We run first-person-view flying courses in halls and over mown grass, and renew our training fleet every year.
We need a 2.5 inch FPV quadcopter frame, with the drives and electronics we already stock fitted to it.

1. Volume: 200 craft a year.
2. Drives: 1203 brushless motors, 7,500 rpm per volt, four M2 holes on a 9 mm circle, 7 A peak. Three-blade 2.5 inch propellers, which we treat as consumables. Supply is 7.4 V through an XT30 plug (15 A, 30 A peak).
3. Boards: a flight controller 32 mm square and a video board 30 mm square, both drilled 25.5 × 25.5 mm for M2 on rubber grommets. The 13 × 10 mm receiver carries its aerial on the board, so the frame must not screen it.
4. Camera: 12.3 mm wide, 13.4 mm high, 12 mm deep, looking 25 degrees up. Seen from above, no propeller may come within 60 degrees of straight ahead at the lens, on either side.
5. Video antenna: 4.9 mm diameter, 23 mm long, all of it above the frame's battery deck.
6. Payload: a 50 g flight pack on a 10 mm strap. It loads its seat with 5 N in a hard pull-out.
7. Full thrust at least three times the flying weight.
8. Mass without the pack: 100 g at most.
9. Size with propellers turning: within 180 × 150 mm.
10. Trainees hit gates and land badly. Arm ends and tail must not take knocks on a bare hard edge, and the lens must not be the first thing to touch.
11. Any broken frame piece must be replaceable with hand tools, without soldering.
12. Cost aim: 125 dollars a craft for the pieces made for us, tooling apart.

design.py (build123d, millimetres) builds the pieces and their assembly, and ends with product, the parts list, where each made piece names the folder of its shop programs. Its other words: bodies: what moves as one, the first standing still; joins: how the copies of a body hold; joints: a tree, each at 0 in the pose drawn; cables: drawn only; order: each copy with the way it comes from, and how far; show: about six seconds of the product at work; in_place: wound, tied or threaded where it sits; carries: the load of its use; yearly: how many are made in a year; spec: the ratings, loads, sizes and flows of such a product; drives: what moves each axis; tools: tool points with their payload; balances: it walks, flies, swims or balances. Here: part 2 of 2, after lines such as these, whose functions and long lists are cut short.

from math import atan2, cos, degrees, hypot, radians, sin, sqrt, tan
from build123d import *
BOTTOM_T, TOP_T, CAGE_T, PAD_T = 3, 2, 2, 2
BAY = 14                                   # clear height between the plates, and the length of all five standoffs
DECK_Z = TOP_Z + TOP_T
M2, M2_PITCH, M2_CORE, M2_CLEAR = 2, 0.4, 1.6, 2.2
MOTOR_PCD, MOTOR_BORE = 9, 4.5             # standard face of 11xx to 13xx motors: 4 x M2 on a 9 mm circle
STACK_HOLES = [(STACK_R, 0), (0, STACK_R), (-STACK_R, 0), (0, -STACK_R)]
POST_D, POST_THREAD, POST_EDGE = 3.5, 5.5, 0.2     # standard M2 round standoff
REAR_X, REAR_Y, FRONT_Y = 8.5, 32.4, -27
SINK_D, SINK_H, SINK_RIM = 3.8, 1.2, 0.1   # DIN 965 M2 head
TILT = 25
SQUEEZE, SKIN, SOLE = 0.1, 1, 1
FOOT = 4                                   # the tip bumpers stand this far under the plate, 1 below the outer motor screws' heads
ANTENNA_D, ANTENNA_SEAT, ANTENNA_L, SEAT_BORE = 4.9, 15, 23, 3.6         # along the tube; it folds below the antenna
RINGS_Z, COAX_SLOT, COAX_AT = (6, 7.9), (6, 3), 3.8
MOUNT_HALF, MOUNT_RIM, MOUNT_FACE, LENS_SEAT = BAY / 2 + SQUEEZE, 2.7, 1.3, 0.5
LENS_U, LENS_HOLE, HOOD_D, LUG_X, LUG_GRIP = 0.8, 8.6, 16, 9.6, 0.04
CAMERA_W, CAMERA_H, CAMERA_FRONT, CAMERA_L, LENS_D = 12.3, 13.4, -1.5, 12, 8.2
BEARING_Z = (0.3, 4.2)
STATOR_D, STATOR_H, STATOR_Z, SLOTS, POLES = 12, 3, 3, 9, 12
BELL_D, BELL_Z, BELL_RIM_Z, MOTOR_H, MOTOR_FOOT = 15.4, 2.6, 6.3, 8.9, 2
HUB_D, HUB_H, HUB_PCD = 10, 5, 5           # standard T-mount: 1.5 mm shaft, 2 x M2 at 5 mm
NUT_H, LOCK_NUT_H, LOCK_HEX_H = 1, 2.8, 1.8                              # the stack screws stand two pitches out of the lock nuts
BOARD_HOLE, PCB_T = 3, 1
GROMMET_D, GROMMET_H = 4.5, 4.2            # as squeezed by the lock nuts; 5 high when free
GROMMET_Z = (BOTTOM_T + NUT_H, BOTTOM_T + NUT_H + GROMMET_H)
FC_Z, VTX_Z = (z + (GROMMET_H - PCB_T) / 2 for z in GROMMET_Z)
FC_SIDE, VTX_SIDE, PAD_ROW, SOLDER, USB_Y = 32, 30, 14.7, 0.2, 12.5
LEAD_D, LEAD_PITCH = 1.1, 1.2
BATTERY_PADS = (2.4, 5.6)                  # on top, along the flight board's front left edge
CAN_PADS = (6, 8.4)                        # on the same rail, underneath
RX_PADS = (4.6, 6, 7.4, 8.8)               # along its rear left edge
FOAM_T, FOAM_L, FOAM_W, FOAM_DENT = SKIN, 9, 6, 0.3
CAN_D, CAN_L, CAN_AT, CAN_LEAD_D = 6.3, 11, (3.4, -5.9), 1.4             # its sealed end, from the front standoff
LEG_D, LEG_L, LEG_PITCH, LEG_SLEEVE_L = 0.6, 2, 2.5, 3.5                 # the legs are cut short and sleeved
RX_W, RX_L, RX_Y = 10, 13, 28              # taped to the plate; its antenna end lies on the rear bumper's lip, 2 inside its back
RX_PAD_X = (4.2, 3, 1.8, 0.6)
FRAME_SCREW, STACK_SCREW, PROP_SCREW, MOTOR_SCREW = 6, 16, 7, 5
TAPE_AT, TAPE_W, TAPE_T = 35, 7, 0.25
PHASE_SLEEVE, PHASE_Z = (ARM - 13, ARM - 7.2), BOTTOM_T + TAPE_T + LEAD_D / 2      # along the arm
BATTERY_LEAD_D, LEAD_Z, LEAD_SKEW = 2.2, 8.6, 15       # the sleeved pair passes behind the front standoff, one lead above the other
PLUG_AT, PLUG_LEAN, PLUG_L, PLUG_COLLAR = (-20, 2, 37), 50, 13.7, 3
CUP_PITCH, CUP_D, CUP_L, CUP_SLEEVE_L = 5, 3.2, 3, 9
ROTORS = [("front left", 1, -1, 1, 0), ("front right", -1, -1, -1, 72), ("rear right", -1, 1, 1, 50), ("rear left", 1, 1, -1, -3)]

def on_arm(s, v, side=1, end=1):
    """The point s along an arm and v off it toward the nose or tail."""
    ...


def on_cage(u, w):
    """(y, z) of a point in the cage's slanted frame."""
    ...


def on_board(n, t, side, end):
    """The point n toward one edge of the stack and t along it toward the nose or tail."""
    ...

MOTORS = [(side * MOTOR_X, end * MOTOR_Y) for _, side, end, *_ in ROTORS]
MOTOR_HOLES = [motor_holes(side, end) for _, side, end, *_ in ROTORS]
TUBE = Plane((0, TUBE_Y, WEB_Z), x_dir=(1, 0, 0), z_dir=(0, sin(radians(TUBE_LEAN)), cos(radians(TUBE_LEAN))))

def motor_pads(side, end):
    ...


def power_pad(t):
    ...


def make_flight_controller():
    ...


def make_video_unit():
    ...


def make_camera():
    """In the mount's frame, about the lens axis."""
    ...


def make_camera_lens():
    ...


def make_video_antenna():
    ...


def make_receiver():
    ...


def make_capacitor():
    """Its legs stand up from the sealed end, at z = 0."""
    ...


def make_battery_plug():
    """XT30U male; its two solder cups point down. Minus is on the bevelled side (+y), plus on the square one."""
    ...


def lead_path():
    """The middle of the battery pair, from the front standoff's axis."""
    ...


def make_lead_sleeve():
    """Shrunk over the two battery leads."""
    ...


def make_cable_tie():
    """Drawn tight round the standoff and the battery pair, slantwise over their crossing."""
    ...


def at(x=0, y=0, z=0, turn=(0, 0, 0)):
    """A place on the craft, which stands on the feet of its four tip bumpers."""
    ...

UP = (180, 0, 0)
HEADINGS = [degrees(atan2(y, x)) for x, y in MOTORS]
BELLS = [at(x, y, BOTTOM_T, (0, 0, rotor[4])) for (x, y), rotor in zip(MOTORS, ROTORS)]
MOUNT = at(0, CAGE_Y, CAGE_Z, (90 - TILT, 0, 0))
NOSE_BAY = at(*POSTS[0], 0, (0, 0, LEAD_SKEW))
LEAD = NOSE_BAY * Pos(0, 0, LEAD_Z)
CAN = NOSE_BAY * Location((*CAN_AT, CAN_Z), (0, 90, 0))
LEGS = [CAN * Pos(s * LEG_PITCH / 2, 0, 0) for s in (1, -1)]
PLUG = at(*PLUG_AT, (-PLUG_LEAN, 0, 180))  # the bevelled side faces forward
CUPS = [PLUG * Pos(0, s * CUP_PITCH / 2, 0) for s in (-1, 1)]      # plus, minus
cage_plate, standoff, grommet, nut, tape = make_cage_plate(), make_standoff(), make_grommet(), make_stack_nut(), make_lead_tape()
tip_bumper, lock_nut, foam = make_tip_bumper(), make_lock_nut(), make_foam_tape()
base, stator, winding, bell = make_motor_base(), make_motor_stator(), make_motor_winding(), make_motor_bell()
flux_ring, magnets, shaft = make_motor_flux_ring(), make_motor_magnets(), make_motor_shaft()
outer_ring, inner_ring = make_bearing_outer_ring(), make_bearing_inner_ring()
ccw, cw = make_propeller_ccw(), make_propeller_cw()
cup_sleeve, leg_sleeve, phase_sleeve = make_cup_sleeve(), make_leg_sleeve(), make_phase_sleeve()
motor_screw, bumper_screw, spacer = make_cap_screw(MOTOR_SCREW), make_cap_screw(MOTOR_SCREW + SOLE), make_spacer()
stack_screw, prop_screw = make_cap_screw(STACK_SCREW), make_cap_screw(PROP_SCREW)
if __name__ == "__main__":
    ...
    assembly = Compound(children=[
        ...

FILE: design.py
        *[place * Pos(0, 0, z) * inner_ring for place in BELLS for z in BEARING_Z],  # Bearing inner ring
        *[place * shaft for place in BELLS],  # Motor shaft
        *[place * bell for place in BELLS],  # Motor bell
        *[place * flux_ring for place in BELLS],  # Motor flux ring
        *[place * magnets for place in BELLS],  # Motor magnets
        *[at(*p, -SOLE) * spacer for holes in MOTOR_HOLES for p in holes[:2]],  # Spacer
        *[at(*p, -SOLE, UP) * bumper_screw for holes in MOTOR_HOLES for p in holes[:2]],  # Outer motor screw
        *[at(*p, 0, UP) * motor_screw for holes in MOTOR_HOLES for p in holes[2:]],  # Inner motor screw
        *[place * Pos(0, 0, MOTOR_H) * ccw for place in BELLS[::2]],  # Propeller CCW
        *[place * Pos(0, 0, MOTOR_H) * cw for place in BELLS[1::2]],  # Propeller CW
        *[place * Pos(0, s * HUB_PCD / 2, MOTOR_H + HUB_H) * prop_screw for place in BELLS for s in (1, -1)],  # Propeller screw
        *[at(turn=(0, 0, a)) * Pos(TAPE_AT, 0, 0) * tape for a in HEADINGS],  # Lead tape
        *[at(turn=(0, 0, a)) * Pos(PHASE_SLEEVE[0], 0, PHASE_Z) * phase_sleeve for a in HEADINGS],  # Phase sleeve
        *[at(x, y, 0, UP) * stack_screw for x, y in STACK_HOLES],  # Stack screw
        *[at(x, y, BOTTOM_T) * nut for x, y in STACK_HOLES],  # Stack nut
        *[at(x, y, GROMMET_Z[1] + GROMMET_H) * lock_nut for x, y in STACK_HOLES],  # Lock nut
        *[at(x, y, z) * grommet for z in GROMMET_Z for x, y in STACK_HOLES],  # Grommet
        at(z=FC_Z) * make_flight_controller(),  # Flight controller-1
        at(z=VTX_Z) * make_video_unit(),  # Video unit-1
        CAN * make_capacitor(),  # Capacitor-1
        *[place * leg_sleeve for place in LEGS],  # Leg sleeve
        MOUNT * Pos(0, LENS_U, 0) * make_camera(),  # Camera-1
        MOUNT * Pos(0, LENS_U, LENS_SEAT - 0.8) * make_camera_lens(),  # Camera lens-1
        at() * TUBE.offset(ANTENNA_SEAT).location * make_video_antenna(),  # Video antenna-1
        at(0, RX_Y - (RX_L - FOAM_W) / 2, BOTTOM_T) * foam,  # Foam tape-1
        NOSE_BAY * Pos(CAN_AT[0] - CAN_L / 2, CAN_AT[1], BOTTOM_T) * foam,  # Foam tape-2
        at(0, RX_Y, BOTTOM_T + FOAM_T) * make_receiver(),  # Receiver-1
        LEAD * make_lead_sleeve(),  # Lead sleeve-1
        LEAD * Rot(0, -135, 0) * make_cable_tie(),  # Cable tie-1
        PLUG * make_battery_plug(),  # Battery plug-1
        *[place * cup_sleeve for place in CUPS],  # Cup sleeve
    ])


# ---- Wiring
def wire(d, colour, *stations):
    """A lead on the frame through stations (x, y, z, direction)."""
    return {"d": d, "finish": f"{colour} rubber", "through": [["frame", [x, y, z + FOOT], list(Vector(way).normalized())] for x, y, z, way in stations]}


def station(place, point, way=(0, 0, 1)):
    """A station whose point and direction are given in a place's own frame."""
    x, y, z = (place * Pos(point)).position
    return x, y, z - FOOT, (place * Pos(way)).position - place.position


def motor_leads(side, end):
    inward, low, high = (*on_arm(-1, 0, side, end), 0), BOTTOM_T + LEAD_D / 2 + 0.05, FC_Z + PCB_T + SOLDER + LEAD_D / 2
    run = [(PHASE_SLEEVE[1] + 0.1, PHASE_Z), (PHASE_SLEEVE[0], PHASE_Z), (TAPE_AT + TAPE_W / 2, low), (TAPE_AT - TAPE_W / 2 - 3, low)]
    return [wire(LEAD_D, "black", *[(*on_arm(s, k * LEAD_PITCH, side, end), z, inward) for s, z in run], (*pad, high, (-side, -end, 0)))
            for k, pad in zip((-1, 0, 1), motor_pads(side, end))]


def battery_lead(colour, t, level, cup):
    """From its pad through the sleeve, at level -1 below the other lead or at 1 above it, to its cup."""
    run, turn, rise = lead_path().order_edges()
    spots = [(run, 0), (turn, 0), (turn, 0.5), (rise, 0), (rise, 0.5), (rise, 1)]
    ups = [Vector(0, 0, 1)] * 4 + [(Vector(0, 0, 1) - turn % 1).normalized(), -(turn % 1)]
    x, y, z, way = station(LEAD, run @ 0 + ups[0] * level * BATTERY_LEAD_D / 2, run % 0)
    bow = TangentArc((x, y), power_pad(t), tangent=-way)
    return wire(BATTERY_LEAD_D, colour, (*power_pad(t), FC_Z + PCB_T + SOLDER + BATTERY_LEAD_D / 2, -(bow % 1)), ((bow @ 0.45).X, (bow @ 0.45).Y, z, -(bow % 0.45)),
                *[station(LEAD, edge @ k + up * level * BATTERY_LEAD_D / 2, edge % k) for (edge, k), up in zip(spots, ups)],
                station(cup, (0, 0, -CUP_SLEEVE_L)), station(cup, (0, 0, 0.1 - CUP_L)))


def capacitor_lead(colour, t, leg, loop):
    """Its slack loop leaves the flight board free on its grommets."""
    return wire(CAN_LEAD_D, colour, station(leg, (0, 0, LEG_L - 0.1)), station(leg, (0, 0, LEG_SLEEVE_L)), (*loop, (0, 1, -0.1)),
                (*power_pad(t), FC_Z - SOLDER - CAN_LEAD_D / 2, (-1, 1, 0)))


def video_lead(colour, t):
    out, low, high = (-1, 1, 0), FC_Z + PCB_T + 1.3, VTX_Z + PCB_T + 1.7
    bend, back = FC_SIDE / 2 - 0.1, (1, -1, 0)
    return wire(0.7, colour, (*on_board(bend, t, -1, 1), low, out), (*on_board(bend + (high - low) / 2, t, -1, 1), (low + high) / 2, (0, 0, 1)),
                (*on_board(bend, t, -1, 1), high, back), (*on_board(VTX_SIDE / 2 - 0.1, t, -1, 1), high, back))


def receiver_lead(colour, t, x):
    return wire(0.7, colour, (*on_board(PAD_ROW, t, 1, 1), FC_Z + PCB_T + SOLDER + 0.35, (0.4, 1, 0)),
                (x, RX_Y - RX_L / 2 + 2, BOTTOM_T + FOAM_T + PCB_T + SOLDER + 0.35, (-0.6, 1, -0.2)))


def camera_lead():
    return wire(1.2, "black", (2.5, *on_cage(LENS_U - 3, CAMERA_FRONT - CAMERA_L + 0.1), (0, 1, -0.2)), (3.8, FRONT_Y, 12, (0, 1, 0.05)),
                (4.6, -14.4, VTX_Z + PCB_T + 0.9, (0, 1, 0)))


def names(piece, numbers):
    return [f"{piece}-{n}" for n in numbers]


def thread(male, start, end):
    return {"male": male, "d": M2, "pitch": M2_PITCH, "from": list(start), "to": list(end)}


def polar(radius, angle, z):
    return radius * cos(radians(angle)), radius * sin(radians(angle)), z


def fixed_parts(k):
    return [f"Motor base-{k}", f"Motor stator-{k}", f"Motor winding-{k}", *names("Bearing outer ring", (2 * k - 1, 2 * k))]


def turning_parts(k):
    return [f"Motor bell-{k}", f"Motor shaft-{k}", f"Motor flux ring-{k}", f"Motor magnets-{k}", *names("Bearing inner ring", (2 * k - 1, 2 * k))]


FOUR = (1, 2, 3, 4)
PROPELLERS = ["Propeller CCW-1", "Propeller CW-1", "Propeller CCW-2", "Propeller CW-2"]
TIP_BUMPERS = names("Tip bumper", FOUR)
AXES = [f"{rotor[0]} rotor" for rotor in ROTORS]
CARBON = "phenolic laminate"
SOFT = "TPU"
GRIP = "rubber EPDM"
MOTOR = "brushless outrunner motor 1203, 7500 KV, 7.4 V, 7 A peak, 9 slots 12 poles"
CAMERA = "HD FPV camera module 12.3 x 13.4, for 14 mm cages"
ABOVE, BELOW = [0, 0, 1], [0, 0, -1]
LENS_WAY = [0, -cos(radians(TILT)), sin(radians(TILT))]
PLUG_WAY = [0, sin(radians(PLUG_LEAN)), cos(radians(PLUG_LEAN))]

product = {
    "name": "2.5 inch FPV quadcopter",
    "yearly": 200,
    "balances": True,
    "pieces": {
        "Bottom plate": {"folder": "bottom_plate", "material": CARBON, "finish": "#565658 plastic"},
        "Top plate": {"folder": "top_plate", "material": CARBON, "finish": "#565658 plastic"},
        "Cage plate": {"folder": "cage_plate", "material": CARBON, "finish": "#2a2a2c plastic"},
        "Standoff": {"folder": "standoff", "material": "aluminium 7075-T6", "finish": "black anodised aluminium",
                     "threads": [thread(False, (0, 0, 0), (0, 0, POST_THREAD)), thread(False, (0, 0, BAY), (0, 0, BAY - POST_THREAD))]},
        "Camera mount": {"folder": "camera_mount", "material": SOFT, "finish": "black plastic"},
        "Antenna mount": {"folder": "antenna_mount", "material": SOFT, "finish": "black plastic"},
        "Rear bumper": {"folder": "rear_bumper", "material": SOFT, "finish": "black plastic"},
        "Tip bumper": {"folder": "tip_bumper", "material": SOFT, "finish": "black plastic"},
        "Battery pad": {"folder": "battery_pad", "material": GRIP, "finish": "#2e2e35 plastic"},
        "Frame screw": {"bought": "button head socket screw M2x6", "material": "steel", "finish": "steel", "threads": [thread(True, (0, 0, 0), (0, 0, -FRAME_SCREW))]},
        "Top screw": {"bought": "countersunk socket screw M2x6, head 3.8", "material": "steel", "finish": "steel", "threads": [thread(True, (0, 0, -SINK_H), (0, 0, -FRAME_SCREW))]},
        "Inner motor screw": {"bought": "ISO4762 M2x5", "finish": "steel"},
        "Outer motor screw": {"bought": "ISO4762 M2x6", "finish": "steel"},
        "Spacer": {"bought": "spacer sleeve for M2, 3 x 2.1 x 1", "material": "brass", "finish": "nickel"},
        "Propeller screw": {"bought": "T-mount propeller screw M2x7, socket cap", "material": "steel", "finish": "blackened steel", "threads": [thread(True, (0, 0, 0), (0, 0, -PROP_SCREW))]},
        "Stack screw": {"bought": "ISO4762 M2x16", "finish": "steel"},
        "Stack nut": {"bought": "ISO4035 M2"},
        "Lock nut": {"bought": "nylon-insert lock nut M2, DIN 985 type, 2.8 high", "material": "steel", "finish": "blackened steel",
                     "threads": [thread(False, (0, 0, 0), (0, 0, LOCK_NUT_H))]},
        "Motor base": {"bought": MOTOR, "material": "aluminium", "finish": "black anodised aluminium", "grams": 0.45,
                       "threads": [thread(False, polar(MOTOR_PCD / 2, 45 + 90 * k, 0), polar(MOTOR_PCD / 2, 45 + 90 * k, MOTOR_FOOT)) for k in range(4)]},
        "Motor stator": {"bought": MOTOR, "material": "steel", "finish": "steel", "grams": 1.1},
        "Motor winding": {"bought": MOTOR, "material": "copper", "finish": "copper", "grams": 0.8},
        "Bearing outer ring": {"bought": MOTOR, "material": "steel", "finish": "steel", "grams": 0.09},
        "Bearing inner ring": {"bought": MOTOR, "material": "steel", "finish": "steel", "grams": 0.04},
        "Motor shaft": {"bought": MOTOR, "material": "steel", "finish": "steel", "grams": 0.2},
        "Motor bell": {"bought": MOTOR, "material": "aluminium", "finish": "black anodised aluminium", "grams": 0.4,
                       "threads": [thread(False, polar(HUB_PCD / 2, 90 * k, MOTOR_H), polar(HUB_PCD / 2, 90 * k, MOTOR_H - 2)) for k in range(4)]},
        "Motor flux ring": {"bought": MOTOR, "material": "steel", "finish": "#d8433c paint", "grams": 0.7},
        "Motor magnets": {"bought": MOTOR, "material": "steel", "finish": "nickel", "grams": 0.7},
        "Propeller CCW": {"bought": "propeller 2.5 x 2 inch, three blades, T-mount, CCW", "material": "PC", "finish": "clear", "grams": 1.2},
        "Propeller CW": {"bought": "propeller 2.5 x 2 inch, three blades, T-mount, CW", "material": "PC", "finish": "clear", "grams": 1.2},
        "Lead tape": {"bought": "cloth harness tape, 7 mm wide", "material": "fabric", "finish": "black fabric", "grams": 0.05},
        "Grommet": {"bought": "silicone damping grommet M2", "material": "silicone", "finish": "#d9d2c0 plastic", "grams": 0.06},
        "Flight controller": {"bought": "all-in-one flight controller board with gyro and 4 x 20 A ESC, 2-3S 7.4 V, 5 V 2 A converter, 25.5 x 25.5",
                              "material": "FR4", "finish": "#1d2c4f plastic", "grams": 6.5},
        "Video unit": {"bought": "HD video transmitter board 5.8 GHz, 7.4 V 4 W, 25.5 x 25.5", "material": "FR4", "finish": "#55585c plastic", "grams": 5.1},
        "Camera": {"bought": CAMERA, "material": "PC", "finish": "black plastic", "grams": 3},
        "Camera lens": {"bought": CAMERA, "material": "glass", "finish": "#151a26 plastic", "grams": 0.1},
        "Video antenna": {"bought": "sleeve dipole antenna 5.8 GHz in a rubber sheath, with U.FL lead", "material": "rubber", "finish": "black plastic", "grams": 0.8},
        "Receiver": {"bought": "radio receiver board 2.4 GHz with ceramic antenna, 5 V 0.1 A, 13 x 10", "material": "FR4", "finish": "#1c1c1c plastic", "grams": 0.6},
        "Foam tape": {"bought": "double-sided foam tape 1 mm", "material": "foam", "finish": "grey plastic", "grams": 0.02},
        "Lead sleeve": {"bought": "heat-shrink sleeve 6 mm", "material": "PE", "finish": "black plastic", "grams": 0.12},
        "Cup sleeve": {"bought": "heat-shrink sleeve 4 mm", "material": "PE", "finish": "black plastic", "grams": 0.02},
        "Phase sleeve": {"bought": "heat-shrink sleeve 3 mm", "material": "PE", "finish": "black plastic", "grams": 0.01},
        "Leg sleeve": {"bought": "heat-shrink sleeve 1.5 mm", "material": "PE", "finish": "black plastic", "grams": 0.005},
        "Cable tie": {"bought": "cable tie 2 x 80, 80 N", "material": "PA6", "finish": "black plastic", "grams": 0.08},
        "Capacitor": {"bought": "electrolytic capacitor 220 uF 25 V low ESR, 6.3 x 11", "material": "aluminium", "finish": "black plastic", "grams": 0.6},
        "Battery plug": {"bought": "XT30U male battery plug, 15 A, 30 A peak, 7.4 V supply inlet", "material": "PA6", "finish": "#2a2a2a plastic", "grams": 1},
    },
    "bodies": {"frame": ["Bottom plate-1"],
               **{AXES[k - 1]: [*turning_parts(k), PROPELLERS[k - 1], *names("Propeller screw", (2 * k - 1, 2 * k))] for k in FOUR}},
    "joins": [["Battery pad-1", "Top plate-1", "glue"], ["Camera-1", "Camera mount-1", "snap"], ["Video antenna-1", "Antenna mount-1", "press"],
              *[[cage, plate, "press"] for cage in names("Cage plate", (1, 2)) for plate in ("Bottom plate-1", "Top plate-1")],
              *[["Camera mount-1", seat, "press"] for seat in names("Standoff", (4, 5)) + names("Cage plate", (1, 2))],
              *[[sleeved, post, "press"] for sleeved in ("Antenna mount-1", "Rear bumper-1") for post in names("Standoff", (2, 3))],
              *[[bumper, "Bottom plate-1", "snap"] for bumper in TIP_BUMPERS],
              *[[spacer, TIP_BUMPERS[k - 1], "press"] for k in FOUR for spacer in names("Spacer", (2 * k - 1, 2 * k))],
              ["Cable tie-1", "Standoff-1", "tie"], ["Cable tie-1", "Lead sleeve-1", "tie"],
              *[[sleeve, "Battery plug-1", "press"] for sleeve in names("Cup sleeve", (1, 2))],
              ["Capacitor-1", "Foam tape-2", "glue"], ["Receiver-1", "Foam tape-1", "glue"],
              *[[tape, "Bottom plate-1", "glue"] for tape in names("Foam tape", (1, 2))],
              *[[f"Lead tape-{k}", "Bottom plate-1", "glue"] for k in FOUR]],
    "joints": [{"name": axis, "type": "hinge", "on": "frame", "moves": axis, "at": [x, y, FOOT + BOTTOM_T + STATOR_Z], "axis": [0, 0, 1]} for axis, (x, y) in zip(AXES, MOTORS)],
    # Direct drive: 1.27 mN m an ampere; 3.5 A lasting in the propeller's wash, 7 A for seconds only; 38,000 rpm under load on two cells.
    "drives": [{"joint": AXES[k - 1], "by": [f"Motor base-{k}", f"Motor bell-{k}"], "rated": 0.0044, "peak": 0.0088, "speed": 38000 * 6, "brake": False} for k in FOUR],
    # The payload is the pilot's flight pack, held on the pad by a strap round the top plate; neither is drawn
    "tools": [{"on": "Battery pad-1", "at": [0, 0, FOOT + DECK_Z + PAD_T], "payload_kg": 0.05}],
    "carries": [{"on": ["Battery pad-1"], "newtons": 5}],      # the pack in a hard pull-out
    # Rails, on two cells (three need the throttle limited to two thirds):
    #   VBAT 7.4 V, 15 A lasting and 29 A peak: flight pack > XT30 plug > two 18 AWG leads > flight controller > two slack 22 AWG leads > capacitor.
    #   VBAT 0.6 A: flight controller > four-wire JST-SH harness (supply and serial link) > video unit.
    #   5 V 2 A: the flight controller's converter > four wires (supply and serial link) > receiver, 0.1 A. 3.3 V: on the board, for processor and gyro.
    # Each motor: its own 20 A controller on the flight controller, three 26 AWG leads; back-EMF gives its position, and it brakes electrically.
    # Camera: power and data by one coaxial bundle from the video unit. Video antenna: a U.FL coaxial lead. The receiver's antenna is on its board.
    # There is no fuse: the board's shunt limits the current, and it warns of low voltage. Every joint off the boards is sleeved.
    # The battery lead is tied to the front standoff, which takes the pull of the plug; in flight its end lies under the strap.
    # Stop: disarming by radio, or loss of the link, shuts off all four controllers; pulling the plug isolates the craft.
    "cables": [
        *[lead for _, side, end, *_ in ROTORS for lead in motor_leads(side, end)],
        battery_lead("red", BATTERY_PADS[1], -1, CUPS[0]), battery_lead("black", BATTERY_PADS[0], 1, CUPS[1]),
        capacitor_lead("black", CAN_PADS[1], LEGS[0], (11.5, -26.3, 4.8)), capacitor_lead("red", CAN_PADS[0], LEGS[1], (12.4, -25, 6.9)),
        *[video_lead(colour, 5.3 + k) for k, colour in enumerate(("red", "black", "white", "grey"))],
        *[receiver_lead(*lead) for lead in zip(("black", "red", "white", "yellow"), RX_PADS, RX_PAD_X)],
        camera_lead(),
        wire(1.1, "black", (*on_board(12.5, 6.5, 1, 1), VTX_Z + PCB_T + 1, (0, 1, 0)), (3.4, 21, 12.4, (-0.35, 1, 0.1)), (0, 29.5, 12.4, (0, 1, 0)),
             *[(*(TUBE.origin + TUBE.z_dir * z), TUBE.z_dir) for z in (2 * COAX_AT + 0.5, ANTENNA_SEAT + 0.1)]),
    ],
    "order": [
        {"put": ["Bottom plate-1"]},
        *[{"put": [bumper], "from": list(polar(1, a, 0)), "travel": 20} for bumper, a in zip(TIP_BUMPERS, HEADINGS)],
        {"put": names("Spacer", range(1, 9)), "from": BELOW, "travel": 5},
        {"put": ["Rear bumper-1"], "from": [0, 1, 0], "travel": 15},
        {"put": names("Standoff", (1, 2, 3)), "from": ABOVE, "travel": 10},
        {"put": names("Frame screw", (1, 6, 7)), "from": BELOW, "travel": 12},
        {"put": names("Stack screw", FOUR), "from": BELOW, "travel": 20},
        {"put": names("Stack nut", FOUR), "from": ABOVE, "travel": 16},
        *[{"group": f"motor {k}", "steps": [{"put": fixed_parts(k) + turning_parts(k)}, {"put": [f"Phase sleeve-{k}"], "from": list(polar(-1, a, 0)), "travel": 10}]}
          for k, a in zip(FOUR, HEADINGS)],
        *[{"put": [f"@motor {k}"], "from": ABOVE, "travel": 15} for k in FOUR],
        {"put": names("Outer motor screw", range(1, 9)) + names("Inner motor screw", range(1, 9)), "from": BELOW, "travel": 10},
        {"put": names("Foam tape", (1, 2)), "from": ABOVE, "travel": 16},
        {"group": "capacitor", "steps": [{"put": ["Capacitor-1"]}, {"put": names("Leg sleeve", (1, 2)), "from": list(polar(1, LEAD_SKEW, 0)), "travel": 6}]},
        {"put": ["@capacitor"], "from": ABOVE, "travel": 16},
        {"group": "flight board", "steps": [{"put": ["Flight controller-1"]}, {"put": names("Grommet", FOUR), "from": ABOVE, "travel": 6}]},
        {"put": ["@flight board"], "from": ABOVE, "travel": 20},
        {"put": names("Lead tape", FOUR), "in_place": "wound"},
        {"put": ["Lead sleeve-1"], "from": ABOVE, "travel": 16},
        {"group": "plug", "steps": [{"put": ["Battery plug-1"]}, {"put": names("Cup sleeve", (1, 2)), "from": [-v for v in PLUG_WAY], "travel": 6}]},
        {"put": ["@plug"], "from": PLUG_WAY, "travel": 10},
        {"put": ["Cable tie-1"], "in_place": "tied"},
        {"put": ["Receiver-1"], "from": ABOVE, "travel": 16},
        {"group": "video board", "steps": [{"put": ["Video unit-1"]}, {"put": names("Grommet", range(5, 9)), "from": ABOVE, "travel": 6}]},
        {"put": ["@video board"], "from": ABOVE, "travel": 12},
        {"put": names("Lock nut", FOUR), "from": ABOVE, "travel": 6},
        {"group": "cage", "steps": [
            {"put": ["Camera mount-1"]},
            {"put": ["Camera-1", "Camera lens-1"], "from": [-v for v in LENS_WAY], "travel": 20},
            {"put": names("Standoff", (4, 5)), "from": [1, 0, 0], "travel": 18},
            {"put": ["Cage plate-1"], "from": [1, 0, 0], "travel": 6}, {"put": names("Frame screw", (2, 3)), "from": [1, 0, 0], "travel": 8},
            {"put": ["Cage plate-2"], "from": [-1, 0, 0], "travel": 6}, {"put": names("Frame screw", (4, 5)), "from": [-1, 0, 0], "travel": 8}]},
        {"put": ["@cage"], "from": ABOVE, "travel": 20},
        {"group": "tail", "steps": [{"put": ["Antenna mount-1"]}, {"put": ["Video antenna-1"], "from": list(TUBE.z_dir), "travel": 32}]},
        {"put": ["@tail"], "from": ABOVE, "travel": 16},
        {"put": ["Top plate-1"], "from": ABOVE, "travel": 32},
        {"put": names("Top screw", (1, 2, 3)), "from": ABOVE, "travel": 8},
        {"put": ["Battery pad-1"], "from": ABOVE, "travel": 28},
        {"put": PROPELLERS, "from": ABOVE, "travel": 10},
        {"put": names("Propeller screw", range(1, 9)), "from": ABOVE, "travel": 10},
    ],
    "show": [*[{"move": {axis: rotor[3] * 360}, "seconds": 0.5} for axis, rotor in zip(AXES, ROTORS)],
             {"move": {axis: rotor[3] * 1080 for axis, rotor in zip(AXES, ROTORS)}, "seconds": 1.5, "steady": True},
             {"move": {axis: rotor[3] * 3960 for axis, rotor in zip(AXES, ROTORS)}, "seconds": 2.5, "steady": True}],
    "spec": {"grams": 86, "volts": 7.4, "watts": 110,
             "loads": [{"on": f"Motor base-{k}", "newtons": 1.5, "way": ABOVE, "at": [x, y, FOOT + BOTTOM_T]} for k, (x, y) in zip(FOUR, MOTORS)]},      # full thrust
}
